**To: design. Subject: kick-off, six-axis painting robot arm**

Builders of coating lines keep asking us for a painting arm that they can set into their own booths. They supply the cabinet with drives and controller, which stands outside the booth. We supply the arm with three electrostatic spray guns, ready to bolt down.

**Work**
- Payload 6 kg, guns included, with its centre up to 100 mm ahead of the tool flange and 50 mm off its axis.
- Parts hang 500 to 1,500 mm above the floor. At every height between, the wrist centre must reach 1,100 mm from the waist axis, over ±150° of waist turn.
- Speed at least 130°/s on the three main axes and 200°/s on the wrist axes.
- Repeatability within 1 mm at full reach.

**What it meets**
- Floor: four M16 anchors on a 430 mm square. Buyers' hoists lift 250 kg, and the whole machine must stay under that.
- Tool flange: ISO 9409-1-40-4-M6.
- Guns: each clamps on a 12 mm bar and takes a 10 mm paint hose, three 8 mm air tubes and a lead. Their spacing is set on site, from 110 to 150 mm.
- Supply: 220 V three-phase, 3,950 W of motors, and clean dry air at 0.5 MPa.

**Booth**
- Solvent vapour and overspray: zone 1 to IEC 60079, IP65.
- ISO 10218-1: the main axes need hard stops that halt the arm from full speed with its rated load.
- The main axes must take new grease without the robot being opened.

**Business**
- 300 a year.
- The pieces that we make ourselves should cost under 1,700 dollars a robot.
- We are a foundry and machine shop. No piece may need a tool costing over 10,000 dollars, and two fitters with hand tools, a press and a hoist do the assembly.

**Design reasoning**

**What the booth asks of the arm**

1. **Reach.** The hardest point is 1,500 mm up and 1,100 mm out. With the shoulder 102 mm ahead of the waist and 958 mm up, it lies √(998² + 542²) = 1,136 mm from the shoulder. An upper arm of 630 and a forearm of 620 with a 30 mm offset reach 1,251 mm.

2. **Pedestal or longer arm.** Standing on the floor, the shoulder would be 458 mm up and the same point 1,443 mm away. Every added millimetre loads the shoulder drive. A 500 mm welded pedestal weighs 61 kg, but it doesn't move.

3. **Load.** The payload's centre lies up to √(178² + 50²) = 185 mm from the wrist centre. That asks 6 × 9.81 × 0.185 = 10.9 N m of J5 and 6 × 9.81 × 0.05 = 2.9 N m of J6. At full stretch the payload alone asks 84 N m of J2. With the links I estimate 332 N m.

**Keeping sparks away from vapour**

4. **One purged room.** Flameproof motors are heavy, and each kilogram at the wrist costs J2 about 12 N m. I use ordinary servos and keep the whole inside 10 kPa above the booth. A 4 mm tube takes 85 l/min to the wrist, and the air returns past every motor. The robot holds 26 l, so three minutes give nearly ten changes before power comes on. A relief valve opens at 20 kPa.

5. **Closing the room.** Covers get FKM gaskets, 1.2 mm thick and squeezed to 1. Lip seals close the turning joints, except at J2, J3 and J5's left side, where I rely on the reducers' own seals. At J1 and J4 they run on hardened rings, because cast iron and aluminium would wear.

**Six axes and their drives**

6. **Direct drives or a linkage.** A parallel linkage could bring J3's motor down to the shoulder. It would save 3.2 × 9.81 × 0.63 = 20 N m at J2, but add open joints in the overspray. I put the motor in the elbow.

7. **Gears.** A planetary gear with 5 arcminutes of lash moves the flange 2 mm at full reach, so it fails. J1 to J3 get cycloidal reducers, and J4 to J6 strain wave gears.

| Axis | Needs, N m (estimate) | Rated, N m | Motor | Speed |
|---|---|---|---|---|
| J1 | 240 | 265 | 1,200 W | 156°/s |
| J2 | 332 | 412 | 1,500 W | 149°/s |
| J3 | 108 | 200 | 750 W | 171°/s |
| J4 | 11 | 25 | 200 W | 245°/s |
| J5 | 11 | 22 | 200 W | 225°/s |
| J6 | 3 | 5.4 | 100 W | 360°/s |

   The figures for J2 to J6 hold the weight at rest. J1 carries no weight. Its figure is about 37 kg m² accelerated at 6.5 rad/s².

8. **A hollow waist.** A motor on the J1 axis would push the harness outside. It stands 76.5 mm aside instead and drives a hollow reducer through 24 and 78 teeth. The pair's 0.2 mm of lash becomes 0.14 mm at the flange.

9. **A slim wrist.** J5's motor lies at the root of the forearm's fork and drives through a belt over 171 mm. J4's motor sits in the elbow and drives a hollow gear by belt, so the wrist's leads pass through its middle.

10. **Bearings and structure.** The controller must hold the tool under 10 m/s². J1's and J4's bearings then carry an estimated 720 and 160 N m, of 980 and 187 allowed. In the 84/68 mm forearm tube, 160 N m gives 160,000 / 33,200 = 5 MPa. In normal moves stiffness and casting walls set its section, not strength; a stop's blow has still to be worked out.

**Stopping a runaway arm**

11. **J1.** One steel finger on the turret meets one block on the base at ±172°. At 11 kN, twice the drive's peak, its root sees 11,000 × 43.5 / 2,250 = 213 MPa of S235's 235 and stays elastic. A full-speed blow bends it, and it is then renewed.

12. **J2 and J3.** Each end has an 18 mm TPU pad. I estimate that a pad takes 145 J, against 122 J from J2's speed. But while the pad gives 13 mm, the weight adds 332 × 0.013 / 0.13 = 33 J, and a drive at its peak 103 J. J2's pads are too small and must grow. J3's blow isn't worked out yet.

**Materials and making at 300 a year**

13. **Castings.** Dies for pieces of this size cost more than the tool limit, and welded housings cost too much labour. Eleven pieces are therefore sand castings, with 1.2° of draft on most walls and 3 mm of stock on machined faces.
    - Base and turret: ductile iron. They add nothing to J2's load.
    - Upper arm, elbow, collar, forearm, wrist and covers: A356. A kilogram at the elbow costs J2 6.2 N m.

14. **The rest of what we make.**
    - Pedestal, lid, connector plate, stop finger, brackets and motor plates: laser-cut S235.
    - J1's gears: hobbed and hardened 16MnCr5.
    - Trunnion, cable guide and J5 shaft: turned C45, ground where they run.
    - Gear case, J4 hub, J6 adapter, nose ring, bearing cap, bar holder and port plates: 6061-T6, milled, turned or laser-cut.
    - Cable liner, guide bush and spool: turned acetal.
    - Seal rings: hardened and ground 420. Tool flange: turned 303. Conduit saddles: bent 304 strip.
    - Hatch and zero marks: 5052 sheet. Gaskets: cut FKM. Stop pads: milled TPU. Battery board: FR4.

15. **Bought.** Motors with brakes and encoders, reducers, bearings, seals, belts, pulleys, connectors, fittings and guns.

**Leads inside, paint outside**

16. **Harness.** It passes J1 inside, runs up within the upper arm and enters the elbow. Clips grip it on both sides of J1 and J4, and a gland at either end of the run past J2 and J3. J1 twists it 170° over 0.61 m, and J4 170° over 0.48 m, which is 354°/m. The leads are rated for 360. At J5 they lie in a coil that winds and unwinds.

17. **Hoses.** Paint hoses, air tubes and gun leads run in a 54 mm conduit over the arm. Its 2,150 mm loop behind the pedestal feeds J1, which asks 1,900 at most.

18. **Guns.** They sit between nuts on a 500 mm M12 threaded bar. With the holder's post between two guns, any spacing from 98 to 175 mm fits. A spigot centres the holder on the tool flange, and a dowel in a 7 mm slot keeps it from turning. In a round hole the dowel would locate it a second time, and some holders would need fitting by hand.

**Order of assembly**

- Weld the pedestal. Join turret, J1 reducer and base, then fit gears, motor, the connectors with their leads and the lid from below, and bolt the foot down.
- Fit J2's reducer and motor, then the upper arm.
- Build the elbow on the bench, collar first, and bolt it on crosswise.
- Build wrist and forearm, and join them to J4's hub.
- Lay the harness on through the arm, close the covers, set the zero marks, and fit guns and hoses.

**Service**

- Six outside plugs serve the three cycloidal reducers, an inlet and a vent each.
- J4's belt is changed from the elbow's open side, with the forearm in place.
- J1's motor comes out downward through the pedestal.

**Check against the brief**

The hose loop lies open on the floor, where someone can trip over it. The manual must therefore tell the buyer to mark the floor that it sweeps, and to fence the whole arm in with a gate that stops it. Until buyers agree, the hazard stays open. Marking, fence and gate belong to the booth, so the model leaves them out.

| Target | Verdict |
|---|---|
| 6 kg at the given offset | Met at rest at full stretch; in the fastest moves J2, J5 and J6 pass their rated torque, but not their peak |
| 1,100 mm at 500 to 1,500 mm height | Met: 1,136 mm needed from the shoulder, 1,251 available |
| Waist ±150° | Met: ±170° |
| 130 and 200°/s | Met: slowest are 149 and 225°/s |
| Repeatability 1 mm | To be tested |
| Anchors, tool flange | Met: 18 mm holes on a 430 mm square; four M6 on a 40 mm circle |
| Gun connections; spacing 110 to 150 mm | Met |
| 250 kg | Met: about 215 kg |
| 220 V, 3,950 W; air at 0.5 MPa | Met |
| Zone 1, IP65 | To be tested; the encoders' cells stay live without purge, so their circuit must first be shown to be intrinsically safe |
| Hard stops | Missed on J2 until its pads grow; J1 and J3 to be tested |
| Grease from outside | Met on J1 to J3 |
| 300 a year, tool limit, two fitters | Not shown until the patterns are priced and an assembly is timed; sand patterns, laser-cut blanks and screwed joints help |
| 1,700 dollars for made pieces | Not costed: each made piece must be priced; sand castings, flat plates and bought pulleys help |

**Trade-offs and open points**

- At the acceleration limit J5 gives about 25 N m, and J2 about 540 (332, plus some 30 kg m² at 7 rad/s²). Both are over their rated 22 and 412, but under their peaks of 43 and 1,029. J6 gives 2.9 + 6 × 10 × 0.05 = 5.9 N m, over its rated 5.4 but under its peak of 18. The reducers' life at the mean torque of a painting cycle must be calculated before release.
- J4's leads twist to within 2% of their rating, so their life must be tested.
- With the guns on, the controller must keep J4 to J6 within the slack of the hoses.
- Base and belt cover may hold small voids. We cut the first casting of each open before we pour more.
- A spigot and a dowel in a round hole both locate the forearm on J4's hub, so some forearms will need fitting by hand until the forearm's hole becomes a slot that points at the spigot.

design.py (build123d, millimetres) builds the pieces and their assembly, and ends with product, the parts list, where each made piece names the folder of its shop programs. Its other words: bodies: what moves as one, the first standing still; joins: how the copies of a body hold; joints: a tree, each at 0 in the pose drawn; couples: gears, screws, belts and cables; cables: drawn only; order: each copy with the way it comes from, and how far; show: about six seconds of the product at work; stands: false if it is held, hung or bolted down; mounted: what a wall, door or bench holds; yearly: how many are made in a year; spec: the ratings, loads, sizes and flows of such a product; drives: what moves each axis; tools: tool points with their payload. Part 1 of 5:

FILE: design.py
"""Six-axis painting robot on its pedestal, with three electrostatic guns on a crossbar.

The robot faces -y and its left side is +x. Each link is drawn in its own frame, with its axes square to the world's.
"""
import math
from bisect import bisect
from collections import namedtuple
from functools import cache
from itertools import accumulate

from build123d import *


# ---------------------------------------------------------------- axes and pose
PEDESTAL_H = 500
J2_Y, J2_Z = -102, 458  # the shoulder axis, from the middle of the foot
UPPER_ARM = 630
J4_RISE = 30  # the forearm's axis over the elbow's
FOREARM = 620  # elbow to wrist centre
BAR_REACH = 117  # wrist centre to crossbar
SWING, LEAN, DIP, ROLL, TWIST = -2.5, 11.5, 19, -11, 13  # J1; upper arm back; forearm down; J4; J6
GUN_DIP = 17

BASE = Pos(0, 0, PEDESTAL_H)
TURRET = BASE * Rot(0, 0, SWING)
ARM = TURRET * Pos(0, J2_Y, J2_Z) * Rot(-LEAN, 0, 0)
ELBOW = ARM * Pos(0, 0, UPPER_ARM) * Rot(LEAN + DIP, 0, 0)
FORE = ELBOW * Pos(0, 0, J4_RISE) * Rot(0, ROLL, 0)
WRIST = FORE * Pos(0, -FOREARM, 0)
FLANGE = WRIST * Rot(0, TWIST, 0)
BAR = FLANGE * Pos(0, -BAR_REACH, 0)

# ---------------------------------------------------------------- shop standards
DRAFT = 1.2  # on the walls of sand castings
STOCK = 3  # on machined faces of castings
LEAD = 0.5  # lead-in chamfers
DRILL_POINT = 0.3  # the length of a 118 degree point, as a share of the drill
FIT = 0.04  # comes off each spigot that centres a drive or an axis
GASKET_SHEET, GASKET = 1.2, 1  # under every cover: as cut, and squeezed by a sixth
CORD, GROOVE_W, GROOVE_H = 2, 2.5, 1.55  # O-rings are squeezed by 22% and fill 81% of a face groove
SPIGOT_GROOVE, SPIGOT_RING_Z = (2.7, 1.5), -5  # width, depth and place of the groove that the J2 and J3 reducers are sold with
UP = (Align.CENTER, Align.CENTER, Align.MIN)
DOWN = (Align.CENTER, Align.CENTER, Align.MAX)
Metric = namedtuple("Metric", "pitch drill clear head counterbore socket")
METRIC = {3: Metric(0.5, 2.5, 3.4, 5.5, 6, 2.5), 4: Metric(0.7, 3.3, 4.5, 7, 8, 3), 5: Metric(0.8, 4.2, 5.5, 8.5, 10, 4), 6: Metric(1, 5, 6.6, 10, 11, 5),
          8: Metric(1.25, 6.8, 9, 13, 14, 6), 10: Metric(1.5, 8.5, 11, 16, 18, 8), 12: Metric(1.75, 10.2, 13.5, 18, 20, 10), 16: Metric(2, 14, 18, 24, 30, 0)}

# A round seat: its plane lies at the mouth and looks out of the metal.
Seat = namedtuple("Seat", "plane d depth lead", defaults=[LEAD])
# A fine-threaded port right through a wall, with a spot face of that height. run: how far its drilled hole goes, where the thread is shorter.
Port = namedtuple("Port", "plane d pitch depth spot height run", defaults=[0, 0, 0])
# An O-ring in a face groove: its plane lies on the face and looks out of the metal.
Groove = namedtuple("Groove", "plane bore")
# A set of screws: the plane lies where the thread begins and looks toward the heads. grip: from there to under the head;
# sunk: depth of the counterbore; through: length of the thread where it runs right through; wide: a counterbore that is not the usual one; head: cap, button, flat or none.
Screws = namedtuple("Screws", "plane spots m grip length sunk through wide head", defaults=[0, 0, 0, "cap"])
BUTTON_D, BUTTON_H, FLAT_HEAD_D = 1.9, 0.55, 2.24  # as shares of the thread, ISO 7380 and ISO 10642
# Dowels across a joint face: half of each stands in either piece.
Pins = namedtuple("Pins", "plane spots d length")
PIN_FLOAT = 0.5  # in the piece that is put over a pair of dowels, the first has a slot that points at the second: so much room each way
# A witness notch between two points of a plane that looks out of the metal. An axis stands at zero when it lines up with the other notch, or with a zero mark.
Tick = namedtuple("Tick", "plane ends depth")
TICK_W = 2.5


def at_x(x, y=0, z=0, way=1):
    return Plane((x, y, z), x_dir=(0, way, 0), z_dir=(way, 0, 0))


def at_y(y, x=0, z=0, way=-1):
    return Plane((x, y, z), x_dir=(-way, 0, 0), z_dir=(0, way, 0))


def at_z(z, x=0, y=0, way=1):
    return Plane((x, y, z), x_dir=(way, 0, 0), z_dir=(0, 0, way))


def flipped(plane):
    return Plane(plane.origin, x_dir=-plane.x_dir, z_dir=-plane.z_dir)


def within(feature, plane):
    """The same feature in the coordinates of a piece that stands on that plane."""
    return feature._replace(plane=Plane(plane.location.inverse() * feature.plane.location))


def polar(r, angle, x=0, y=0):
    return x + r * math.cos(math.radians(angle)), y + r * math.sin(math.radians(angle))


def ring(pcd, count, start=0):
    return [polar(pcd / 2, start + 360 * k / count) for k in range(count)]


def box_outline(x0, x1, y0, y1, r):
    return [(x0 + r, y0 + r, r), (x1 - r, y0 + r, r), (x1 - r, y1 - r, r), (x0 + r, y1 - r, r)]


def square(size, r):
    return box_outline(-size / 2, size / 2, -size / 2, size / 2, r)


def turned_over(outline):
    """An outline as it is seen from the other side."""
    return [(-x, y, r) for x, y, r in outline[::-1]]


def normals(outline):
    """An outline is a belt round circles (x, y, r), anticlockwise. These are the outward angles of its straight runs."""
    return [math.degrees(math.atan2(b[1] - a[1], b[0] - a[0]) - math.acos((a[2] - b[2]) / math.dist(a[:2], b[:2]))) for a, b in zip(outline, outline[1:] + outline[:1])]


def inset(outline, by, least=2):
    """The outline moved inward; no corner becomes sharper than least."""
    if len(outline) == 1:
        return [(*outline[0][:2], outline[0][2] - by)]
    out, n = [], normals(outline)
    for k, (x, y, r) in enumerate(outline):
        half, short = (n[k] - n[k - 1]) % 360 / 2, max(least - (r - by), 0)
        out.append((*polar(-short / math.cos(math.radians(half)), n[k - 1] + half, x, y), least) if short else (x, y, r - by))
    return out


def shape_of(outline):
    """The face inside an outline."""
    if len(outline) == 1:
        return Face(Wire.make_circle(outline[0][2], Plane(origin=outline[0][:2])))
    edges, n = [], normals(outline)
    for k, (x, y, r) in enumerate(outline):
        after = outline[(k + 1) % len(outline)]
        edges.append(Edge.make_three_point_arc(*(polar(r, n[k - 1] + (n[k] - n[k - 1]) % 360 * f, x, y) for f in (0, 0.5, 1))))
        edges.append(Edge.make_line(polar(r, n[k], x, y), polar(after[2], n[k], *after[:2])))
    return Face(Wire(edges))


def slab(plane, outline, height, draft=0, edge=0):
    """An outline raised from a plane, with draft and a rounded top edge. A negative height goes the other way."""
    if height < 0:
        plane, outline, height = flipped(plane), turned_over(outline), -height
    with BuildPart() as block:
        extrude(shape_of(outline), amount=height, taper=draft)
        if edge:
            fillet(block.faces().sort_by(Axis.Z)[-1].edges(), edge)
    return block.part.moved(plane.location)


def half_section(points):
    """The sketch of a round body: corners (r, z), or (r, z, fillet radius)."""
    with BuildSketch(Plane.XZ) as sketch:
        Polygon(*(p[:2] for p in points), align=None)
        for r, z, *rounding in points:
            if rounding:
                fillet(sketch.vertices().sort_by_distance((r, z, 0))[0], rounding[0])
    return sketch.sketch


def round_body(plane, points):
    with BuildPart() as body:
        revolve(half_section(points), Axis.Z)
    return body.part.moved(plane.location)


def rod(plane, d, length):
    return Solid.make_cylinder(d / 2, abs(length), plane if length > 0 else flipped(plane))


def prism(plane, points, reach=400):
    """A polygon drawn out to both sides of its plane."""
    return Solid.extrude(Face(Wire.make_polygon([(*p, -reach) for p in points])), (0, 0, 2 * reach)).moved(plane.location)


def seat_cut(seat):
    r = seat.d / 2
    mouth = [(r, -seat.lead), (r + seat.lead, 0)] if seat.lead else [(r, 0)]
    return round_body(seat.plane, [(0, 0), (0, -seat.depth), (r, -seat.depth), *mouth])


def thread_depth(screws):
    return screws.through or math.ceil(screws.length - screws.grip + 1.5 * METRIC[screws.m].pitch)


def drill_depth(screws):
    return screws.through or thread_depth(screws) + 2 * METRIC[screws.m].pitch


def spots_of(screws, lift=0):
    return [screws.plane.location * Pos(x, y, lift) for x, y in screws.spots]


def cut(*tools):
    """Takes these solids from the piece that is being built."""
    add(list(tools), mode=Mode.SUBTRACT)


def blend(builder, solids, radius, above=-math.inf):
    """Adds these solids to a casting, with a fillet where they meet it."""
    add(solids)
    fillet([edge for edge in builder.edges(Select.NEW) if edge.bounding_box().max.Z > above], radius)


def faced(plane, size=1000):
    """All that lies over a machined face."""
    return Solid.make_box(size, size, size / 2, plane.shift_origin(plane.from_local_coords((-size / 2, -size / 2))))


def tapped(*sets):
    for s in sets:
        deep, drill = thread_depth(s), METRIC[s.m].drill / 2
        foot = [(0, -deep)] if s.through else [(drill, -deep), (drill, -drill_depth(s)), (0, -drill_depth(s))]
        hole = round_body(Plane.XY, [(0, 0), (s.m / 2, 0), (s.m / 2, -deep), *foot])
        cut(*(hole.moved(spot) for spot in spots_of(s)))


def cleared(*sets):
    for s in sets:
        r, big, top = METRIC[s.m].clear / 2, (s.wide or METRIC[s.m].counterbore) / 2, s.grip + s.sunk
        cone = FLAT_HEAD_D * s.m / 2
        seat = [(r, top - cone + r), (cone, top)] if s.head == "flat" else [(r, s.grip), *([(big, s.grip), (big, top)] if s.sunk else [])]
        hole = round_body(Plane.XY, [(0, -GASKET), (r, -GASKET), *seat, (0, top)])
        cut(*(hole.moved(spot) for spot in spots_of(s)))


def ported(*ports):
    cut(*(rod(p.plane.offset(1), p.d, -p.depth - 1) for p in ports))
    if spots := [rod(p.plane, p.spot, p.height) for p in ports if p.spot]:
        cut(*spots)
    for plane, d, run in ((p.plane, p.d - p.pitch, p.run) for p in ports if p.run):
        cut(round_body(plane, [(0, 0), (d / 2, 0), (d / 2, -run), (0, -run - DRILL_POINT * d)]))


def pin_depth(pins):
    return pins.length / 2 + 0.5


def doweled(pins):
    cut(*(rod(Plane(spot), pins.d, 2 * pin_depth(pins)) for spot in spots_of(pins, -pin_depth(pins))))


def slot_and_hole(pins):
    """What goes over a pair of dowels: the outline of the first one's slot, and the second dowel alone."""
    slotted, held = (Vector(spot) for spot in pins.spots)
    ends = [slotted + (held - slotted).normalized() * way * PIN_FLOAT for way in (-1, 1)]
    return [(end.X, end.Y, (pins.d + FIT) / 2) for end in ends], pins._replace(spots=pins.spots[1:])


def located(pins):
    slot, hole = slot_and_hole(pins)
    cut(slab(pins.plane, slot, pin_depth(pins)))
    doweled(hole)


def ticked(tick):
    cut(slab(tick.plane, [(*end, TICK_W / 2) for end in tick.ends], -tick.depth))


def rim_tick(plane, r, angle, depth):
    """A notch in the edge of a round face."""
    return Tick(plane, [polar(r, angle), polar(r + 3, angle)], depth)


def grooved(*grooves):
    for plane, bore in grooves:
        inner, outer = (bore + CORD - GROOVE_W) / 2, (bore + CORD + GROOVE_W) / 2
        cut(round_body(plane, [(inner, 0), (inner, -GROOVE_H), (outer, -GROOVE_H), (outer, 0)]))


def around(outline, by, turns=(), runs=()):
    """Places on an inset outline: (circle, angle) on its corners, (run, fraction) on its straight runs."""
    line, n = inset(outline, by), normals(outline)
    places = [polar(line[k][2], angle, *line[k][:2]) for k, angle in turns]
    for k, f in runs:
        a, b = (polar(c[2], n[k], *c[:2]) for c in (line[k], line[(k + 1) % len(line)]))
        places.append((a[0] + (b[0] - a[0]) * f, a[1] + (b[1] - a[1]) * f))
    return places


# ---------------------------------------------------------------- bought drive units
Key = namedtuple("Key", "w sunk length")  # DIN 6885 A
Servo = namedtuple("Servo", "frame pcd pilot m flange length cap_d cap_l shaft_d shaft_l key end_m lead_d")
J1_SERVO = Servo(110, 130, 95, 8, 10, 152, 88, 30, 16, 28, Key(5, 3, 16), 0, 8)
J2_SERVO = Servo(110, 130, 95, 8, 10, 236, 88, 46, 19, 35, Key(6, 3.5, 25), 6, 8)
J3_SERVO = Servo(80, 90, 70, 6, 8, 150, 64, 32, 19, 35, Key(6, 3.5, 25), 6, 7)
J45_SERVO = Servo(60, 70, 50, 5, 7, 96, 52, 22, 14, 24, Key(5, 3, 12), 4, 5)
J6_SERVO = Servo(40, 46, 30, 3, 5, 98, 34, 26, 8, 20, Key(2, 1.2, 10), 3, 4)
SERVOS = {"J1": J1_SERVO, "J2": J2_SERVO, "J3": J3_SERVO, "J4": J45_SERVO, "J5": J45_SERVO, "J6": J6_SERVO}
# Where each motor's power lead and encoder lead lie in the harness conduit and its glands: radius and angle
LAYS = {"J3": [(0, 0), (7, 305)], "J4": [(7, 0), (7, 50)], "J5": [(7, 100), (7, 150)], "J6": [(7, 200), (7, 250)]}
EARTH_LAYS = {"elbow": (11.2, 125), "forearm": (11.2, 75)}  # and the earth wires of these castings
PURGE_LAY, PURGE_TUBE, PURGE_BORE, RETURN_LAYS = (10.8, 332), 4, 2.5, [(11, a) for a in (25, 175, 225, 277)]  # and the purge tube, and the gaps by which its air comes back
# Between J1's two clips they lie close, with J2's leads and the turret's earth wire, and fill the clips
J1_LAYS = {"J2": [(5.9, 228), (7.9, 178)], "J3": [(2.1, 50), (4.8, 311)], "J4": [(7.4, 8), (7.9, 42)], "J5": [(7.4, 91), (7.9, 139)], "J6": [(4.4, 159), (7.9, 288)],
           "turret": (8.6, 265), "elbow": (8.6, 117), "forearm": (8.6, 65), "purge": (7.9, 334)}
PILOT_H, SIGNAL_D, PLAY = 3, 4, 0.05  # PLAY: between the parts of a unit

# The flange's back lies on z = 0 and the output looks up. back, front: the body's ends; out: the output's face.
Reducer = namedtuple("Reducer", "flange_d flange_t body_d back front out_d out bore")
J1_UNIT = Reducer(181, 16, 150, -28, 27, 130, 32, 64)
J2_UNIT = Reducer(190, 18, 160, -30, 28, 130, 36, 32)
J3_UNIT = Reducer(133, 12, 113, -12, 46, 94, 52, 32)
J4_UNIT = Reducer(95, 8, 74, -25.5, 16, 62, 19, 27)
J5_UNIT = Reducer(80, 7, 62, -2.5, 16, 46, 24, 19)
J6_UNIT = Reducer(70, 7, 50, -8, 9, 42, 17, 15)
Lip = namedtuple("Lip", "d od w")
J1_SEAL, TUBE_SEAL, J4_SEAL, J5_SEAL, J6_SEAL = Lip(165, 185, 8), Lip(40, 52, 7), Lip(85, 100, 7), Lip(40, 52, 4), Lip(42, 52, 4)
SEAL_GRIP = 0.3  # the rubber jacket is so much larger than its seat, DIN 3760
J1_TRACK, J4_TRACK, TRACK_GRIP = Lip(155, J1_SEAL.d, 19), Lip(77, J4_SEAL.d, 14), 0.08  # hardened and ground rings for the lips to run on, and their press fit
Bearing = namedtuple("Bearing", "d od w ball_d balls")
J1_BEARING, J5_BEARING = Bearing(60, 78, 10, 4.5, 28), Bearing(40, 52, 7, 3, 28)  # 6812 and 6808-2RS
SHAFT_BEARING, TAIL_BEARING = Bearing(10, 22, 6, 3.2, 9), Bearing(8, 16, 5, 2.4, 9)  # 6900-2RS and 688-2RS, on J5's input shaft
BEARING_GRIP, BEARING_FLOAT = 0.03, 0.5  # at J5 the outer ring is pressed in; the inner ring floats, as the reducer locates the wrist
PLUG_D, PLUG_PITCH, PLUG_L = 10, 1, 8  # DIN 908 and DIN 906, M10x1
PLUG_RING, FOOT_WASHER, EARTH_WASHER, TERMINAL_WASHER = Lip(10.2, 14, 1), Lip(17, 30, 3), Lip(4.6, 7.6, 0.9), Lip(6.6, 11.8, 1.6)  # DIN 7603, ISO 7089, DIN 127
Lug = namedtuple("Lug", "m w t end tube barrel wire")
LUG, TERMINAL_LUG = Lug(4, 8, 1.6, 14, 4.2, 7, 2.6), Lug(6, 10, 1.7, 18, 5.5, 8, 3.8)  # ring terminals for 2.5 and 6 mm2
EARTH_WIRE = LUG.wire
# A rubber-lined P-clip that grips a bundle: its plane lies on its seat, at the screw. The bundle lies by reach toward -x, and runs toward -y.
Clip = namedtuple("Clip", "plane d reach")
CLIP_W, CLIP_WALL, CLIP_LEGS = 12, 2.3, 1.8
GLAND_D, GLAND_PITCH, GLAND_L, GLAND_THREAD, HARNESS_D = 32, 1.5, 36, 10, 28  # M32x1.5 conduit fitting
GLAND_BORE, GLAND_SHOULDER, INSERT_D, INSERT_L = 28.4, 16, 29.2, 8  # its rubber insert grips and seals each lead
AIR_D, AIR_PITCH, AIR_BORE = 9.73, 0.907, 6  # G1/8
PORT_PLATE, PORT_PLATE_T, PORT_WINDOW, PORT_PCD = square(46, 10), 5, 36, 48
MARK_L, MARK_W, MARK_T = 10, 7, 1


def clip_screw(clip):
    return Screws(clip.plane, [(0, 0)], 5, CLIP_LEGS, 10)


def lug_mouth(lug):
    return at_x(lug.end, z=lug.tube / 2)


def port_screws(plane):
    return Screws(plane, ring(PORT_PCD, 4, 45), 3, GASKET + PORT_PLATE_T, 10)


def lean(height):
    return height * math.tan(math.radians(DRAFT))


def on_barrel(x, r, angle, y=0, z=0):
    """A plane that touches a cast barrel, which narrows from x = 0 by its draft."""
    return Plane((x, *polar(r - lean(abs(x)), angle, y, z)), x_dir=(1, 0, 0), z_dir=(0, *polar(1, angle)))


def swung(outline, angle, y=0, z=0):
    """An outline turned about its origin, which is then put at (y, z)."""
    return [(*polar(v, angle + 90, *polar(u, angle, y, z)), r) for u, v, r in outline]


def grease_way(plane, run):
    """A drilled passage under a plug."""
    return Port(plane, PLUG_D, PLUG_PITCH, PLUG_L + 2, run=run)


# ---------------------------------------------------------------- pedestal
PEDESTAL_W, PEDESTAL_TOP, PEDESTAL_WALL = 380, 20, 10
FLOOR_W, FLOOR_T, ANCHOR_PITCH, ANCHOR_D = 480, 15, 430, 18
WALL_H = PEDESTAL_H - PEDESTAL_TOP - FLOOR_T
WINDOW_W, WINDOW_MARGIN, WINDOW_R = 190, 70, 35
LID_D, LID_T, LID_HOLE = 320, 3, 324  # the base's lid and the J1 motor come out through the pedestal

# ---------------------------------------------------------------- base and J1
BOLT_SQUARE, FOOT_W, FOOT_R, FOOT_T, FOOT_PAD = 280, 336, 28, 22, 25
DOWEL_HOLE, LIFT_HOLE, DOWEL_D, DOWEL_L = (113, 150), (150, 113), 10, 30
CORNER_PAD = [(*LIFT_HOLE, 13), (BOLT_SQUARE / 2, BOLT_SQUARE / 2, 24), (*DOWEL_HOLE, 13)]
DOWEL_HOLES, LIFT_HOLES = ([(sx * x, sy * y) for sx in (-1, 1) for sy in (-1, 1)] for x, y in (DOWEL_HOLE, LIFT_HOLE))
DRUM_R, DRUM_H, DRUM_WALL, DECK_T = 156, 200, 10, 12
DRUM_PADS, MARK_PAD_H = [box_outline(-17, 17, -143, -93, 5), box_outline(-140, -93, -17, 17, 5)], 6
BOSS_TOP, DECK_BORE = 219, J1_BEARING.od
# J1's stop: a steel finger on the turret's back lies flat on a block on the front pad at either end. It stays elastic to 11 kN, twice the drive's peak.
#   A blow at full speed, reach and load (170 J with the rotor) bends it at 18 kN through 10 mm, or 4 degrees, which leaves 120 MPa in the block; it is then renewed
J1_STOP_ANGLE, J1_BLOCK_RADII, J1_BLOCK_H = 172, (116, 143), 19
FINGER_Y, FINGER_T, FINGER_TIP, FINGER_ROOT, FINGER_HEAD = 122, 15, 16, 30, (72, 32)
FINGER_Z, FINGER_L, FINGER_FLAT = 273, 65, 12  # its screws' height, from there to its tip, and the tip's parallel length
BLOCK_SIDE = swung([(-FINGER_TIP / 2 - 2, r, 2) for r in J1_BLOCK_RADII], J1_STOP_ANGLE)
J1_BLOCK = [*BLOCK_SIDE, *turned_over(BLOCK_SIDE)]
J1_LUG, J1_LUG_W = box_outline(84, FINGER_Y + STOCK, FINGER_Z - 17, FINGER_Z + 45, 4), 76
FINGER_SEAT = box_outline(-J1_LUG_W / 2 - 12, J1_LUG_W / 2 + 12, -30, FINGER_HEAD[1] / 2 + 2, 11)
PLUG_BOX, PLUG_BOX_H, PLUG_FACE = box_outline(-92, 92, 100, 176, 8), 178, 170
# The connector plate, the socket bracket
PLUG_MID, PLUG_WINDOW, PLUG_PLATE, PLUG_PLATE_T = 98, box_outline(-68, 68, -56, 56, 10), box_outline(-83, 83, -72, 72, 8), 4
# The cabinet's two cables enter by glands in the plate and mate inside the purged base. The plate slides back along them to let a hand reach the plugs.
Gland = namedtuple("Gland", "d across height thread cable nut_across nut_h")  # pitch 1.5
POWER_GLAND, ENCODER_GLAND, RELIEF_VALVE = Gland(40, 45, 36, 10, 24, 46, 5), Gland(25, 29, 27, 8, 14, 30, 3.5), Gland(25, 30, 38, 8, 16, 30, 3.5)
RELIEF_SPOT, ENTRY_PLAY = (-8, -34), 0.3
# Box receptacles to MIL-DTL-5015: shell 36 with insert 36-10 for the power, shell 28 with insert 28-21 for the encoders
Socket = namedtuple("Socket", "spot flange pitch m thread_d threads front rear_d gland")  # threads: to the inch
POWER_SOCKET, ENCODER_SOCKET = Socket((-34, 18), 63.5, 49.2, 4, 57.15, 16, 22.2, 52.4, POWER_GLAND), Socket((42, 18), 50.8, 39.7, 3, 44.45, 18, 20.6, 41.3, ENCODER_GLAND)
ENTRIES = [(POWER_SOCKET.spot, POWER_GLAND), (ENCODER_SOCKET.spot, ENCODER_GLAND), (RELIEF_SPOT, RELIEF_VALVE)]
SOCKET_T, SOCKET_IN, SOCKET_PLAY, SOCKET_FLOOR, PLUG_NUT, PLUG_END = 3.2, 10, 0.6, 7, (10, 30), 66
# The bracket hangs from the deck by two ears, and has a wing for the harness clip. All three leave its web by a short flat and a bend.
BRACKET_Y, BRACKET_T, BRACKET_R, BRACKET_FLAT = 88, PLUG_PLATE_T, 4, 2
BRACKET_HALF, BRACKET_TOP, BRACKET_STEP, BRACKET_FOOT = 80, 78, (32, -16), -66
BRACKET_WEB = [(-BRACKET_HALF, BRACKET_FOOT), (BRACKET_STEP[0], BRACKET_FOOT), BRACKET_STEP, (BRACKET_HALF, BRACKET_STEP[1]), (BRACKET_HALF, BRACKET_TOP), (-BRACKET_HALF, BRACKET_TOP)]
EAR_X, EAR_W, EAR_L, EAR_HOLE, EAR_PITCH, WING_Y, WING_W, WING_L, WING_HOLE = 66, 28, 26, 18, 13, -34, 30, 70, 60
EAR_PADS = [[(side * EAR_X + way * EAR_PITCH / 2, BRACKET_Y - EAR_HOLE, 8) for way in (-1, 1)] for side in (-1, 1)]
BOARD_W, BOARD_H, BOARD_T, BOARD_SPOT, BOARD_LIFT = 90, 44, 1.6, (-22, -40), 6
BOARD_HOLES = [(x * (BOARD_W / 2 - 5), y * (BOARD_H / 2 - 5)) for x in (-1, 1) for y in (-1, 1)]
STANDOFF_SPOTS = [(x + BOARD_SPOT[0], y + BOARD_SPOT[1]) for x, y in BOARD_HOLES]
BOARD_PLUG, CELL_SPOTS, CELL_PEGS, CELL_PEG_D = (36, 0), [(20, 9), (20, -9)], [(-2.75, -6), (-49.25, 6)], 2.6  # each AA holder: its plus pin, and its pegs from there
STANDOFF_D, STANDOFF_L, STANDOFF_THREAD = 4.2, BOARD_LIFT + BRACKET_T, 4
EARTH_STUD, EARTH_STUD_SPOT, EARTH_BOSS = (4, 12), (28, -46), (104, 0, 9)
PURGE_IN, PURGE_OUT = (Port(at_z(PLUG_PLATE_T, x, RELIEF_SPOT[1]), d, pitch, PLUG_PLATE_T) for x, d, pitch in ((55, 12, 1), (-55, 13.16, 1.337)))  # M12x1 and G1/4
INLET_IN, OUTLET_IN, OUTLET_TUBE, OUTLET_BORE = 20, 8, 12, 9
MODULE, PINION_TEETH, WHEEL_TEETH, BACKLASH, GEAR_W = 1.5, 24, 78, 0.1, 13
J1_CENTRES = MODULE * (PINION_TEETH + WHEEL_TEETH) / 2
GEAR_PAD_Z, GEAR_CASE_H, GEAR_FLOOR, GEAR_Z = 186, 30, 12, 171
GREASE_X, GREASE_CHANNEL = -118, (10, 6)  # a channel in the gear case's nose leads from the inlet to the gears
GEAR_CASE = [(0, 0, 80), (GREASE_X, 0, 14), (-46, -J1_CENTRES - 46, 8), (46, -J1_CENTRES - 46, 8)]
GEAR_ROOM = [(0, 0, 63), (0, -J1_CENTRES, 24)]
PINION_HUB_D, PINION_HUB_L, SET_SCREW = 31, 10, (4, 6)
SLEEVE_D, SLEEVE_BORE, SLEEVE_SUNK = 62, 43, 2
WHEEL_HUB_D, WHEEL_HUB_L = 64, GEAR_PAD_Z - GEAR_Z - GEAR_W  # it holds the bearing's inner ring against the sleeve's shoulder
GUIDE_BORE, GUIDE_FLANGE_D, GUIDE_FLANGE_T = 34, 72, 4
GUIDE_TRACK, GUIDE_LEAD = 20, 3  # its foot is hardened and ground for the seal's lip, and has a lead-in for it
BUSH_BORE, BUSH_LIP_D, BUSH_LIP, BUSH_OUT = 28, 38, 4, 4  # a bush hangs by its lip right through the guide, and keeps the leads off the steel
BUSH_BAND, BUSH_GRIP, BUSH_PLAY = 20, 0.08, 0.4  # it is pressed in under the lip, and free below
NECK_R, NECK_Z, NECK_TOP, NECK_ROOF, NECK_FLOOR = 102, 208, 360, 286, 298

J1_PLANE = at_z(BOSS_TOP - 3 + J1_UNIT.out, way=-1)  # the carrier stands on the base, the case turns
J1_MOTOR = Plane((0, -J1_CENTRES, GEAR_PAD_Z - GEAR_CASE_H), x_dir=(1, 0, 0), z_dir=(0, 0, 1))
GEAR_CASE_PLANE, WHEEL_PLANE = at_z(J1_MOTOR.origin.Z), at_z(GEAR_Z)
PINION_PLANE = J1_MOTOR.offset(GEAR_Z - PINION_HUB_L - J1_MOTOR.origin.Z)
PLUG_PLANE = at_y(PLUG_FACE, z=PLUG_MID, way=1)
PLATE_PLANE = PLUG_PLANE.offset(GASKET)
BRACKET_PLANE = at_y(BRACKET_Y, z=PLUG_MID, way=1)
BOARD_PLANE = at_y(BRACKET_Y + STANDOFF_L, -BOARD_SPOT[0], PLUG_MID + BOARD_SPOT[1], 1)
FINGER_PLANE = at_y(FINGER_Y, z=FINGER_Z, way=1)
CARRIER_SEAT = Seat(at_z(BOSS_TOP), J1_UNIT.out_d, 3)
DECK_HOLE = Seat(at_z(BOSS_TOP - CARRIER_SEAT.depth), DECK_BORE, BOSS_TOP - CARRIER_SEAT.depth - GEAR_PAD_Z)
J1_PILOT = Seat(flipped(within(Seat(J1_MOTOR, 0, 0), GEAR_CASE_PLANE).plane), J1_SERVO.pilot, GEAR_FLOOR)
J1_MOTOR_GROOVE = Groove(J1_PILOT.plane, J1_SERVO.pilot + 5)
TUBE_SEAL_SEAT = Seat(at_z(GEAR_FLOOR), TUBE_SEAL.od, TUBE_SEAL.w + 1)
TUBE_HOLE = Seat(at_z(0, way=-1), TUBE_SEAL.d + 2, GEAR_FLOOR - TUBE_SEAL_SEAT.depth, 0)
# Grease goes in at one end of each cycloidal reducer and leaves at the other, both from outside: for J1 on the drum's right pad and on the left above the neck
J1_INLET = grease_way(at_z(DRUM_H + MARK_PAD_H, GREASE_X), DRUM_H + MARK_PAD_H - GEAR_PAD_Z + 2)
THROAT_HALF = 104
J1_VENT = grease_way(at_x(THROAT_HALF, z=NECK_ROOF - 5), THROAT_HALF - J1_UNIT.body_d / 2 + 1)
SKIRT_SEAT = Seat(at_z(NECK_Z, way=-1), J1_SEAL.od, J1_SEAL.w + 2)
SKIRT_BORE = Seat(at_z(NECK_Z + SKIRT_SEAT.depth, way=-1), J1_UNIT.flange_d + 1, J1_PLANE.origin.Z - NECK_Z - SKIRT_SEAT.depth, 0)
J1_SEAT = Seat(J1_PLANE, J1_UNIT.body_d, NECK_ROOF - J1_PLANE.origin.Z)
GUIDE_SEAT = Seat(at_z(NECK_ROOF, way=-1), TUBE_SEAL.d, NECK_FLOOR - NECK_ROOF)
GUIDE_GROOVE = Groove(at_z(0), TUBE_SEAL.d + 4)

FOOT_BOLTS = Screws(at_z(0), ring(BOLT_SQUARE * math.sqrt(2), 4, 45), 16, FOOT_PAD + FOOT_WASHER.w, 45, through=PEDESTAL_TOP)
LID_SCREWS = Screws(at_z(0, way=-1), ring(LID_D - 14, 12, 15), 5, GASKET + LID_T, 12)
EARTH_SCREW = Screws(at_z(GEAR_PAD_Z, *EARTH_BOSS[:2], -1), [(0, 0)], LUG.m, LUG.t + EARTH_WASHER.w, 8)
TERMINAL_SCREW = Screws(at_y(PLUG_FACE, 60, 13, 1), [(0, 0)], TERMINAL_LUG.m, TERMINAL_LUG.t + TERMINAL_WASHER.w, 12)  # the outside earth, under the plate
BRACKET_SCREWS = Screws(at_z(GEAR_PAD_Z, way=-1), [spot[:2] for pad in EAR_PADS for spot in pad], 5, BRACKET_T, 10)
FINGER_SCREWS = Screws(FINGER_PLANE, ring(44, 2), 12, FINGER_T, 30)
DOWEL_SPOTS = [DOWEL_HOLES[0], DOWEL_HOLES[-1]]
FOOT_PINS = Pins(at_z(0), DOWEL_SPOTS, DOWEL_D, DOWEL_L)  # they stand in the pedestal; the first one's slot lies in the foot's underside
LIFT_THREADS = Screws(at_z(FOOT_PAD), LIFT_HOLES, 12, 0, 20, through=FOOT_PAD)  # for four eye bolts DIN 580 M12, by which the robot is slung
CARRIER_SCREWS = Screws(J1_PLANE.offset(J1_UNIT.out), ring(104, 8, 22.5), 8, 21, 35, sunk=12)
J1_CASE_SCREWS = Screws(J1_PLANE, ring(166, 12, 15), 8, J1_UNIT.flange_t, 30)
GUIDE_SCREWS = Screws(GUIDE_SEAT.plane, ring(58, 3, 30), 4, GUIDE_FLANGE_T, 10)
BASE_CLIP = Clip(at_x(BRACKET_HALF + BRACKET_FLAT + BRACKET_R, BRACKET_Y - WING_HOLE, PLUG_MID + WING_Y, -1), 20, 17)
BASE_CLIP_SCREW = clip_screw(BASE_CLIP)._replace(length=8, through=BRACKET_T)
TURRET_CLIP, CLIP_BOSS = BASE_CLIP._replace(plane=Plane((-10, 44, NECK_FLOOR + 6), x_dir=(0, -1, 0), z_dir=(0, 0, 1))), [(0, 0, 8), (-BASE_CLIP.reach, 0, 8)]
WHEEL_SCREWS = Screws(at_z(GEAR_Z + GEAR_W - SLEEVE_SUNK, way=-1), ring(51, 6), 3, 7, 14, sunk=4)
GEAR_CASE_SCREWS = Screws(at_z(GEAR_PAD_Z, way=-1), [*(polar(72, -30 + 48 * k) for k in range(6)), (-GREASE_X - 16, -12)], 6, 23, 35, sunk=7)
GEAR_CASE_PINS = Pins(at_z(GEAR_PAD_Z), [polar(72, 138), (40, -90)], 6, 16)  # they set the gears' centre distance
J1_MOTOR_SCREWS = Screws(flipped(J1_MOTOR), ring(J1_SERVO.pcd, 4, 45), 8, J1_SERVO.flange, 20, through=GEAR_CASE_H)
PLATE_SCREWS = Screws(PLUG_PLANE, [(x, y) for x in (-76, 0, 76) for y in (-64, 0, 64) if x or y], 5, GASKET + PLUG_PLATE_T, 12)
BOARD_SCREWS = Screws(BOARD_PLANE, BOARD_HOLES, 3, BOARD_T, 5)


def socket_screws(socket, plane):
    return Screws(plane, ring(socket.pitch * math.sqrt(2), 4, 45), socket.m, SOCKET_T, 8, through=BRACKET_T)


POWER_SCREWS, SOCKET_SCREWS = (socket_screws(s, Plane(BRACKET_PLANE.location * Pos(*s.spot, BRACKET_T))) for s in (POWER_SOCKET, ENCODER_SOCKET))

# ---------------------------------------------------------------- turret and J2
BARREL_R, TURRET_WALL = 113, 9
TURRET_SIDE = [(J2_Y, J2_Z, BARREL_R), (70, 312, 36), (106, 338, 30), (106, 394, 30)]
THROAT = [(-98, 305, 8), (-2, 263, 8), (66, 290, 8), (-104, 360, 8)]  # the block between the neck and the barrel
J2_SEAM, TURRET_RIGHT, TURRET_LEFT = -130, -THROAT_HALF, 118
CAP_LIP, CAP_LIP_L = 19, 18
J2_PLANE = at_x(-100, J2_Y, J2_Z, -1)
J2_MOTOR = at_x(-50, J2_Y, J2_Z, -1)
J2_WALL = 18
J2_MOUTH = Seat(at_x(J2_SEAM + 1, J2_Y, J2_Z, -1), J2_UNIT.flange_d + 2, J2_PLANE.origin.X - J2_SEAM - 1)
J2_SEAT = Seat(J2_PLANE, J2_UNIT.body_d, J2_MOTOR.origin.X - J2_WALL - J2_PLANE.origin.X, 1)
J2_PILOT = Seat(flipped(J2_MOTOR), J2_SERVO.pilot, J2_WALL)
J2_MOTOR_PAD = 154
J2_MOTOR_GROOVE = Groove(J2_PILOT.plane, J2_SERVO.pilot + 5)
J2_VENT_X, J2_VENT_ANGLE, J2_VENT_END = -65, 243, 72  # under the barrel, into the gap behind the reducer
J2_VENT = grease_way(on_barrel(J2_VENT_X, BARREL_R, J2_VENT_ANGLE, J2_Y, J2_Z), BARREL_R - J2_VENT_END)
TURRET_PORT = at_x(TURRET_RIGHT + 1.5, 30, 328, -1)
BACK_ANGLE = normals(TURRET_SIDE)[3]  # the sloping back, which has a hatch for the J2 plugs
HATCH_X, HATCH_L, HATCH_RISE, HATCH_T = (-84, 108), 170, 6, 4
HATCH_PLANE = Plane((sum(HATCH_X) / 2, *polar(HATCH_L / 2 - 8, BACK_ANGLE - 90, *polar(BARREL_R + HATCH_RISE, BACK_ANGLE, J2_Y, J2_Z))), x_dir=(1, 0, 0), z_dir=(0, *polar(1, BACK_ANGLE)))
HATCH = box_outline((HATCH_X[0] - HATCH_X[1]) / 2 + 1, (HATCH_X[1] - HATCH_X[0]) / 2 - 1, 3 - HATCH_L / 2, HATCH_L / 2 - 3, 6)
HATCH_WINDOW = inset(HATCH, 18, 12)
TOP_RIB = box_outline(J2_Y - 16, J2_Y + 16, J2_Z + 100, J2_Z + BARREL_R + 3, 3)
TOP_RIB_END = -66
STOP_ANGLES = (122, -97)  # the upper arm's lug lies flat on a pad at these angles of J2
ARM_LUG_HALF, STOP_RADII, STOP_LUG_T, STOP_LUG_X = 22, (117, 142), 28, (-146, -85)
# A pad gives 13 mm before the arm's lug meets its button heads, and has then taken 145 J. J2 brings 122 J at full speed, reach and load: 40 kN, under 80 MPa in either lug
PAD_W, PAD_H, PAD_T, PAD_WEB, PAD_SPOTS = 32, 22, 18, 2.5, [(-8, 0), (8, 0)]
LUG_RIB, LUG_RIB_END = [(*polar(BARREL_R - 2, a, J2_Y, J2_Z), 4) for a in (229, 236)], -53
BOND_BOSS, BOND_BOSS_H = (100, 372, 7), 4
CAP_RIM, CAP_WALL = 15, 5
CAP_STEPS = [(inset(TURRET_SIDE, 21, 24), 43, 12), ([(J2_Y, J2_Z, 64), (-52, 398, 54)], 82, 14)]  # outline, height, edge radius
CAP_PLANE = at_x(TURRET_LEFT + GASKET)
CAP_OUTLINE = inset(TURRET_SIDE, 2)


def stop_face(angle):
    """The face of a turret lug, parallel to the side of the arm's lug where they meet."""
    way = math.copysign(1, angle)
    (y, z, _), = swung([(-way * (ARM_LUG_HALF + PAD_T), sum(STOP_RADII) / 2, 0)], angle, J2_Y, J2_Z)
    return Plane((STOP_LUG_X[0] + PAD_W / 2 + 1, y, z), x_dir=(1, 0, 0), z_dir=(0, *polar(way, angle)))


J2_CASE_SCREWS = Screws(J2_PLANE, ring(175, 16, 11.25), 8, J2_UNIT.flange_t, 30)
J2_MOTOR_SCREWS = Screws(flipped(J2_MOTOR), ring(J2_SERVO.pcd, 4, 45), 8, J2_SERVO.flange, 20)
CAP_SCREWS = Screws(at_x(TURRET_LEFT), around(TURRET_SIDE, 9.5, [(0, a) for a in range(68, 250, 30)] + [(1, 275), (2, 340), (3, 25)], [(0, 0.2), (0, 0.4), (0, 0.6), (0, 0.8), (3, 0.33), (3, 0.7)]), 5, 11, 20, sunk=6, wide=18)
HATCH_SCREWS = Screws(HATCH_PLANE, around(HATCH, 9, [(k, 225 + 90 * k) for k in range(4)], [(k, 0.5) for k in range(4)]), 5, GASKET + HATCH_T, 12)
TURRET_PORT_SCREWS = port_screws(TURRET_PORT)
TURRET_EARTH = EARTH_SCREW._replace(plane=at_z(NECK_FLOOR, -52, 0))
TURRET_BOND = EARTH_SCREW._replace(plane=at_x(TURRET_RIGHT - BOND_BOSS_H, *BOND_BOSS[:2], -1))
STOP_SCREWS = [Screws(stop_face(a), PAD_SPOTS, 4, PAD_WEB, 10, sunk=PAD_T - PAD_WEB, head="button") for a in STOP_ANGLES]

# ---------------------------------------------------------------- upper arm
ARM_PARTING, ARM_WALL = 176, 8
# along the arm, half width, inner face and outer crown (both from the robot's middle plane)
ARM_ROWS = [(20, 103, 158, 270), (60, 96, 160, 270), (120, 83, 162, 268), (200, 69, 164, 265), (300, 60, 165, 260),
            (400, 57, 161, 254), (480, 58, 152, 248), (560, 61, 141, 240), (622, 64, 132, 232)]
ARM_FULLNESS = (3.4, 6)  # outer side, inner side
LOW_SCOOP = [(-194, -130), (-203, -10), (-246, 112), (-280, 162), (-320, 162), (-320, -130)]  # x, z
TOP_SCOOP = [(-262, 488), (-228, 520), (-203, 590), (-179, 710), (-320, 710), (-320, 488)]
Hub = namedtuple("Hub", "z r face cup_r floor boss_r boss ribs")
LOW_HUB = Hub(0, 112, J2_SEAM - 1, 100, -144, 66, -174, range(150, 391, 30))
TOP_HUB = Hub(UPPER_ARM, 69, -124, 60, -158, 46, -184, range(-30, 211, 40))
RIB_T = 6
ARM_LUG, ARM_LUG_END = box_outline(-ARM_LUG_HALF, ARM_LUG_HALF, 119, 141, 4), -119
ELBOW_STOP_R, ELBOW_STOP_Y, ELBOW_STOP_ANGLES = 100, (4, 26), (73, -102)  # the post's two faces, and the angles of J3 at which the elbow's lugs lie flat on their pads
ELBOW_STOP, ELBOW_STOP_END = box_outline(ELBOW_STOP_Y[0] - 4, ELBOW_STOP_Y[1] + 4, UPPER_ARM - ELBOW_STOP_R - 17.5, UPPER_ARM - ELBOW_STOP_R + 17.5, 4), -78
ELBOW_STOP_BACKING = (-140, -162)  # the wall is twice as thick behind the stop
ELBOW_STOP_FACES = [Plane((ELBOW_STOP_END - PAD_H / 2 - 1, y, UPPER_ARM - ELBOW_STOP_R), x_dir=(0, 0, 1), z_dir=(0, way, 0)) for y, way in zip(ELBOW_STOP_Y, (-1, 1))]
J2_ON_ARM, J3_ON_ARM = at_x(J2_PLANE.origin.X, way=-1), at_x(-100, 0, UPPER_ARM, -1)
J2_OUT_SEAT = Seat(at_x(LOW_HUB.face), J2_UNIT.out_d, 5)
J3_SKIRT = Seat(at_x(TOP_HUB.face, 0, UPPER_ARM), J3_UNIT.body_d + 5, 24)
J3_OUT_SEAT = Seat(J3_SKIRT.plane.offset(-J3_SKIRT.depth), J3_UNIT.out_d, 4)
J2_OUT_SCREWS = Screws(flipped(J2_OUT_SEAT.plane.offset(-J2_OUT_SEAT.depth)), [polar(r, side + a) for side in (90, 270) for r, a in ((52, -36), (52, -12), (52, 12), (52, 36), (30, -22), (30, 22))], 10, 27, 45, sunk=11)
J3_OUT_SCREWS = Screws(flipped(J3_OUT_SEAT.plane.offset(-J3_OUT_SEAT.depth)), ring(74, 16), 6, 32, 45)
ARM_PORTS = [grease_way(at_x(hub.boss, 0, hub.z, -1), screws.grip + screws.sunk + 1) for hub, screws in ((LOW_HUB, J2_OUT_SCREWS), (TOP_HUB, J3_OUT_SCREWS))]
OUTPUT_GROOVES = [Groove(seat.plane.offset(-seat.depth), J2_UNIT.bore + 6) for seat in (J2_OUT_SEAT, J3_OUT_SEAT)]
CONDUIT_D, CONDUIT_ROOT, CONDUIT_BORE, CONDUIT_RIB = 54, 50, 46, 6
ARM_CONDUIT, ELBOW_CONDUIT = (-285, 51), (-123, 27)  # the straight lengths, from their saddles
SADDLE_T, SADDLE_W, SADDLE_R, SADDLE_HOLES, SADDLE_L = 1.5, 19, 2, 80, 96
SADDLE_TILT = 3.5
ARM_SADDLE = Plane((-253, 0, 462), x_dir=(0, 1, 0), z_dir=(-math.cos(math.radians(SADDLE_TILT)), 0, math.sin(math.radians(SADDLE_TILT))))
ARM_PADS = [(0, 100, 26), (284, 70, 30)]  # down the arm from the saddle, length, width
ARM_SADDLE_SCREWS = Screws(ARM_SADDLE, ring(SADDLE_HOLES, 2), 5, SADDLE_T, 10)
SPARE_THREADS = Screws(Plane(ARM_SADDLE.location * Pos(0, ARM_PADS[1][0], 0)), ring(44, 2), 5, 0, 10, through=16)  # in the lower pad, for a second holder

ARM_BOND = EARTH_SCREW._replace(plane=at_x(LOW_HUB.boss, 45, way=-1))

# ---------------------------------------------------------------- elbow, J3 and J4
ELBOW_R, ELBOW_TOP, ELBOW_WALL, ELBOW_END_WALL = 74, 124, 7, 10
ELBOW_SIDE = [(0, 0, ELBOW_R), (ELBOW_R - 18, ELBOW_TOP - 18, 18), (18 - ELBOW_R, ELBOW_TOP - 18, 18)]
ELBOW_RIGHT, ELBOW_LEFT, J3_RING_R = -100, 98, 72
COVER_H, COVER_WALL, COVER_BOSS_L = 21, 5, 18
COVER_PLANE, COVER_OUTLINE = at_x(ELBOW_LEFT + GASKET), inset(ELBOW_SIDE, 2)
COVER_HOLLOW = inset(COVER_OUTLINE, 13, 6)
J3_PLANE, J3_MOTOR, J3_WALL = at_x(ELBOW_RIGHT, way=-1), at_x(-69, way=-1), 17
J3_MOUTH = Seat(at_x(TOP_HUB.face + 2, way=-1), J3_UNIT.flange_d + 1, ELBOW_RIGHT - TOP_HUB.face - 2)
J3_SEAT = Seat(J3_PLANE, J3_UNIT.body_d, J3_MOTOR.origin.X - J3_WALL - ELBOW_RIGHT, 1)
J3_PILOT = Seat(flipped(J3_MOTOR), J3_SERVO.pilot, J3_WALL)
J3_MOTOR_PAD = 114
J3_MOTOR_GROOVE = Groove(J3_PILOT.plane, J3_SERVO.pilot + 3)
J3_VENT_X, J3_VENT_ANGLE, J3_VENT_END = -83, -22.5, 48  # at the back, between two of the reducer's screws
J3_VENT = grease_way(on_barrel(J3_VENT_X, ELBOW_R, J3_VENT_ANGLE), ELBOW_R - J3_VENT_END)
ELBOW_TICK = rim_tick(J3_MOUTH.plane, J3_RING_R - 0.7, 0, 6)
ELBOW_PORT = at_x(ELBOW_RIGHT + 1.5, -41, 93, -1)
FRONT_LUG, REAR_LUG = ELBOW_STOP_Y[0] - PAD_T - 4, ELBOW_STOP_Y[1] + PAD_T + 4  # each lug is drawn where it meets its pad
ELBOW_LUGS = [swung(outline, -angle) for angle, outline in zip(ELBOW_STOP_ANGLES, ([(FRONT_LUG, -95, 4), (FRONT_LUG, -58, 4), (FRONT_LUG - 26, -54, 4), (FRONT_LUG - 18, -88, 4)],
                                                                                 [(REAR_LUG, -104, 4), (REAR_LUG + 14, -100, 4), (REAR_LUG + 24, -72, 4), (REAR_LUG, -74, 4)]))]
ELBOW_LUG_X = (ELBOW_RIGHT, -76)
ELBOW_SADDLE = Plane((-3, -40, ELBOW_TOP + 1), x_dir=(*polar(1, -7), 0), z_dir=(0, 0, 1))
SADDLE_PAD = box_outline(-58, -22, ELBOW_TOP - 6, ELBOW_TOP + 4, 2)
TOP_PAD, TOP_PAD_L = box_outline(34, 58, ELBOW_TOP - 6, ELBOW_TOP + 3, 2), 96
BELT_PITCH, BELT_W, BELT_BACK, BELT_LAND = 3, 9, 0.8, 0.38  # HTD 3M
BELT_TOOTH = [(1.1, 0), (0.88, 0.55), (0.65, 0.94), (0.35, 1.15)]
SMALL_TEETH, BIG_TEETH, J4_BELT_TEETH, J5_BELT_TEETH = 30, 44, 73, 144
GROOVE_START = {SMALL_TEETH: 180 / SMALL_TEETH, BIG_TEETH: 0}
PULLEY_L, PULLEY_HUB, PULLEY_WEB, PULLEY_START = 20, 6, 2, 10
BELT_MID = PULLEY_START + (PULLEY_HUB + PULLEY_L) / 2  # from the motor's flange


def pitch_radius(teeth):
    return teeth * BELT_PITCH / (2 * math.pi)


def centres(belt, small, big):
    """The distance at which a belt of so many teeth is taut."""
    c, step = belt * BELT_PITCH / 2, pitch_radius(big) - pitch_radius(small)
    for _ in range(20):
        a = math.asin(step / c)
        c = ((belt - (small + big) / 2) * BELT_PITCH / 2 - a * step) / math.cos(a)
    return c


J4_CENTRES, J5_CENTRES = centres(J4_BELT_TEETH, SMALL_TEETH, BIG_TEETH), centres(J5_BELT_TEETH, SMALL_TEETH, SMALL_TEETH)
COLLAR_PLANE = at_y(-76, z=J4_RISE)
COLLAR_R, LOBE_R, COLLAR_FLANGE, COLLAR_BARREL_R, COLLAR_L = 70, 34, 36, 57, 84
FRONT_WALL, J4_PLATE_T = 12, 6
FRONT_OPENING = [(0, 0, 31), (0, J4_CENTRES, 20)]
J4_PLATE_ROOM = [(0, 0, 53), (13, J4_CENTRES + 4.5, 30), (-13, J4_CENTRES + 4.5, 30)]  # spot face behind the front wall
J4_PLATE_SPOTS = [(38, 22), (38, 42)]  # beside the motor, in line with two plugged holes in the back wall
ACCESS_PORTS = [Port(at_y(ELBOW_R - lean(x), x, J4_RISE + z, 1), PLUG_D, PLUG_PITCH, ELBOW_WALL + 0.5) for x, z in J4_PLATE_SPOTS]
JACK_ANGLE, JACK_RAMP = 45, 8.5  # a jack screw pushes on a ramp at the plate's lower corner, and sets the belt's tension
J4_EAR = (38, 20.5, 6)
J4_PLATE = [(-24.7, J4_CENTRES - 24.7, 5), J4_EAR, (*polar(JACK_RAMP, JACK_ANGLE, *J4_EAR[:2]), J4_EAR[2]), (39, 48, 6), (24.7, J4_CENTRES + 24.7, 5), (-24.7, J4_CENTRES + 24.7, 5)]
J4_PLATE_PLANE = COLLAR_PLANE.offset(-FRONT_WALL - J4_PLATE_T)
J4_MOTOR = Plane(J4_PLATE_PLANE.from_local_coords((0, J4_CENTRES)), x_dir=(0, 0, -1), z_dir=(0, -1, 0))
J4_WHEEL = J4_MOTOR.shift_origin(J4_PLATE_PLANE.origin)
SLOT_PLAY, J4_SLACK = 1.5, 4  # each way, to tension a belt; J4's motor drops further, so that its pulley enters the loop 1.4 clear of the teeth
PULLEY_LEAD = 1.5  # on the teeth's free ends
SIGHT_PORT = Port(at_x(-61, COLLAR_PLANE.origin.Y - 8.5, J4_RISE + 27, -1), PLUG_D, PLUG_PITCH, 28, 13, 8)  # to see and pluck the middle of the belt's right span
BELT_ROOM = [([(0, 0, 46)], 28), ([(0, 0, 26), (0, J4_CENTRES, 19.5)], 20)]  # outline, depth
J4_PLANE = COLLAR_PLANE.offset(54)
J4_SEAL_SEAT = Seat(at_z(COLLAR_L), J4_SEAL.od, J4_SEAL.w + 1)
J4_MOUTH = Seat(at_z(COLLAR_L - J4_SEAL_SEAT.depth), J4_UNIT.flange_d + 2, COLLAR_L - J4_SEAL_SEAT.depth - 54, 0)
J4_SEAT = Seat(at_z(54), J4_UNIT.body_d, 54 - BELT_ROOM[0][1])
J4_SHAFT = (21, 26, 34, -31.5, 20)  # the hollow input: bore, shaft, input end, its two ends
HUB_PLANE = J4_PLANE.offset(J4_UNIT.out)
HUB_D, HUB_NECK, HUB_RIM, HUB_WEB, HUB_POCKET, TUBE_PILOT, TUBE_PLAY = 110, 12, 10, 8, 60, 72, 0.06
LINER_D, LINER_BORE, LINER_L, LINER_FLANGE_D, LINER_FLANGE_T = 19, 15, 87, 37, 3

J3_CASE_SCREWS = Screws(J3_PLANE, ring(123, 16, 11.25), 5, J3_UNIT.flange_t, 20)
J3_MOTOR_SCREWS = Screws(flipped(J3_MOTOR), ring(J3_SERVO.pcd, 4, 45), 6, J3_SERVO.flange, 18)
COVER_SCREWS = Screws(at_x(ELBOW_LEFT), around(ELBOW_SIDE, 8.5, [(0, 210), (0, 270), (0, 330), (1, 45), (2, 135)], [(0, 0.47), (1, 0.5), (2, 0.53)]), 4, 11, 20, sunk=COVER_H - 10)
COLLAR_SCREWS = Screws(COLLAR_PLANE, [polar(64, 90 + s * a) for s in (-1, 1) for a in (50, 78, 106, 134, 162)] + [(s * 26.5, J4_CENTRES + 5) for s in (-1, 1)], 5, 31, 40, sunk=5, through=24, wide=13)
COLLAR_PINS, PIN_BOSS_D, PIN_BOSS_L = Pins(COLLAR_PLANE, [polar(63, 90 + s * 92) for s in (-1, 1)], 6, 16), 16, (22, 14)  # the left boss carries the jack screw
JACK_WAY, JACK_L = Vector(polar(1, JACK_ANGLE - 90)), 40
JACK_PLANE = Plane(J4_PLATE_PLANE.from_local_coords(JACK_WAY * PIN_BOSS_D / 2 + (*COLLAR_PINS.spots[0], J4_PLATE_T / 2)), x_dir=(0, 1, 0), z_dir=(JACK_WAY.X, 0, JACK_WAY.Y))
JACK_SCREW = Screws(JACK_PLANE, [(0, 0)], 5, JACK_L + J4_EAR[2] - PIN_BOSS_D / 2 - JACK_WAY.dot(Vector(COLLAR_PINS.spots[0]) - J4_EAR[:2]), JACK_L, through=PIN_BOSS_D, head="none")
J4_CASE_SCREWS = Screws(J4_PLANE, ring(84, 12), 3, J4_UNIT.flange_t, 14)
J4_OUT_SCREWS = Screws(HUB_PLANE, ring(46, 8), 4, HUB_WEB, 14)
J4_MOTOR_SCREWS = Screws(flipped(J4_MOTOR), ring(J45_SERVO.pcd, 4, 45), 5, J45_SERVO.flange, 12, through=J4_PLATE_T)
J4_PLATE_SCREWS = Screws(flipped(COLLAR_PLANE.offset(-FRONT_WALL)), [(-x, y) for x, y in J4_PLATE_SPOTS], 5, J4_PLATE_T, 16, through=FRONT_WALL)
LINER_SCREWS = Screws(HUB_PLANE.offset(HUB_WEB), ring(29, 3, 30), 3, LINER_FLANGE_T, 8, through=HUB_WEB - 2)
BIG_PULLEY_SCREWS = Screws(flipped(J4_PLANE.offset(J4_SHAFT[3])), ring(27.5, 6), 3, 15, 20, sunk=8)
ELBOW_SADDLE_SCREWS = Screws(ELBOW_SADDLE, ring(SADDLE_HOLES, 2), 5, SADDLE_T, 10, through=14)
ELBOW_PORT_SCREWS = port_screws(ELBOW_PORT)
ELBOW_EARTH = EARTH_SCREW._replace(plane=at_x(J3_MOTOR.origin.X, -47))
ELBOW_CLIP = Clip(Plane((J3_MOTOR.origin.X, 24, 47), x_dir=(0, 0, -1), z_dir=(1, 0, 0)), 12, 14)
ELBOW_CLIP_BOSS = 14  # on the rim of the motor pad and faced with it
ELBOW_STOP_SCREWS = [STOP_SCREWS[0]._replace(plane=face, through=ELBOW_STOP_Y[1] - ELBOW_STOP_Y[0]) for face in ELBOW_STOP_FACES]
COLLAR_TICK = rim_tick(J4_SEAL_SEAT.plane, COLLAR_BARREL_R - lean(COLLAR_L - COLLAR_FLANGE), 270, 6)
HUB_TICK = rim_tick(at_z(HUB_NECK + HUB_RIM), HUB_D / 2, 270, HUB_RIM + 0.5)

# ---------------------------------------------------------------- forearm and J5
TUBE_START = HUB_PLANE.origin.Y - HUB_NECK - HUB_RIM
TUBE_D, TUBE_BORE, TUBE_FLANGE = 84, 68, 8
FORK_ROOT, FORK_NOTCH, FORK_GAP, FORK_RIGHT, FORK_LEFT, FORK_WALL = -375, -497, 39.5, -62, 66, 7
LEFT_R, RIGHT_R, FORK_SHOULDER = 50, 43, 52


def fork_side(r):
    return [(-FOREARM, 0, r), (FORK_NOTCH - 2, -36, 20), (FORK_ROOT - 10, -34, 10), (FORK_ROOT - 10, 34, 10), (FORK_NOTCH - 2, 36, 20)]


LEFT_OUTLINE = [(-FOREARM, 0, LEFT_R), (-438, 0, 47)]
BELT_BAY, BELT_FLOOR = inset(LEFT_OUTLINE, 9), 48
CABLE_WAY, CABLE_FLOOR = inset(fork_side(RIGHT_R), 11, 6), -47
J5_PLATE_T = 5
J5_MOTOR = Plane((BELT_FLOOR, J5_CENTRES - FOREARM, 0), x_dir=(0, -1, 0), z_dir=(1, 0, 0))
J5_WINDOW = box_outline(J5_CENTRES - FOREARM - 33, J5_CENTRES - FOREARM + 32, -31.5, 31.5, 7)  # the motor slides its whole play in it
J5_PLATE_SPOTS = [(39, -22), (39, 22), (-38, 0)]
J5_PLATE = [(*J5_PLATE_SPOTS[0], 7), (*J5_PLATE_SPOTS[1], 7), (24.7, 24.7, 6), (-24.7, 24.7, 6), (*J5_PLATE_SPOTS[2], 7), (-24.7, -24.7, 6), (24.7, -24.7, 6)]
J5_PLANE = at_x(BELT_FLOOR + J5_UNIT.flange_t, -FOREARM, way=-1)
J5_INPUT = Plane((BELT_FLOOR, -FOREARM, 0), x_dir=(0, -1, 0), z_dir=(1, 0, 0))
J5_SEAT = Seat(at_x(BELT_FLOOR, -FOREARM), J5_UNIT.body_d, 12)
# The bare reducer's wave generator is keyed on a shaft with a bearing on either side: one in a cap on the case, one in the wrist's wall. They take 150 and 50 N of the belt's 100.
CAP_T, CAP_RECESS, CAP_BOSS_D, CAP_BOSS_Z, CAP_HOLE, END_PLAY = 8, 3, 26, 0.5, 19, 0.3
J5_CAP_PLANE = J5_INPUT.offset(J5_UNIT.flange_t)
CAP_SEAT = Seat(at_z(CAP_BOSS_Z, way=-1), SHAFT_BEARING.od - BEARING_GRIP / 2, SHAFT_BEARING.w)
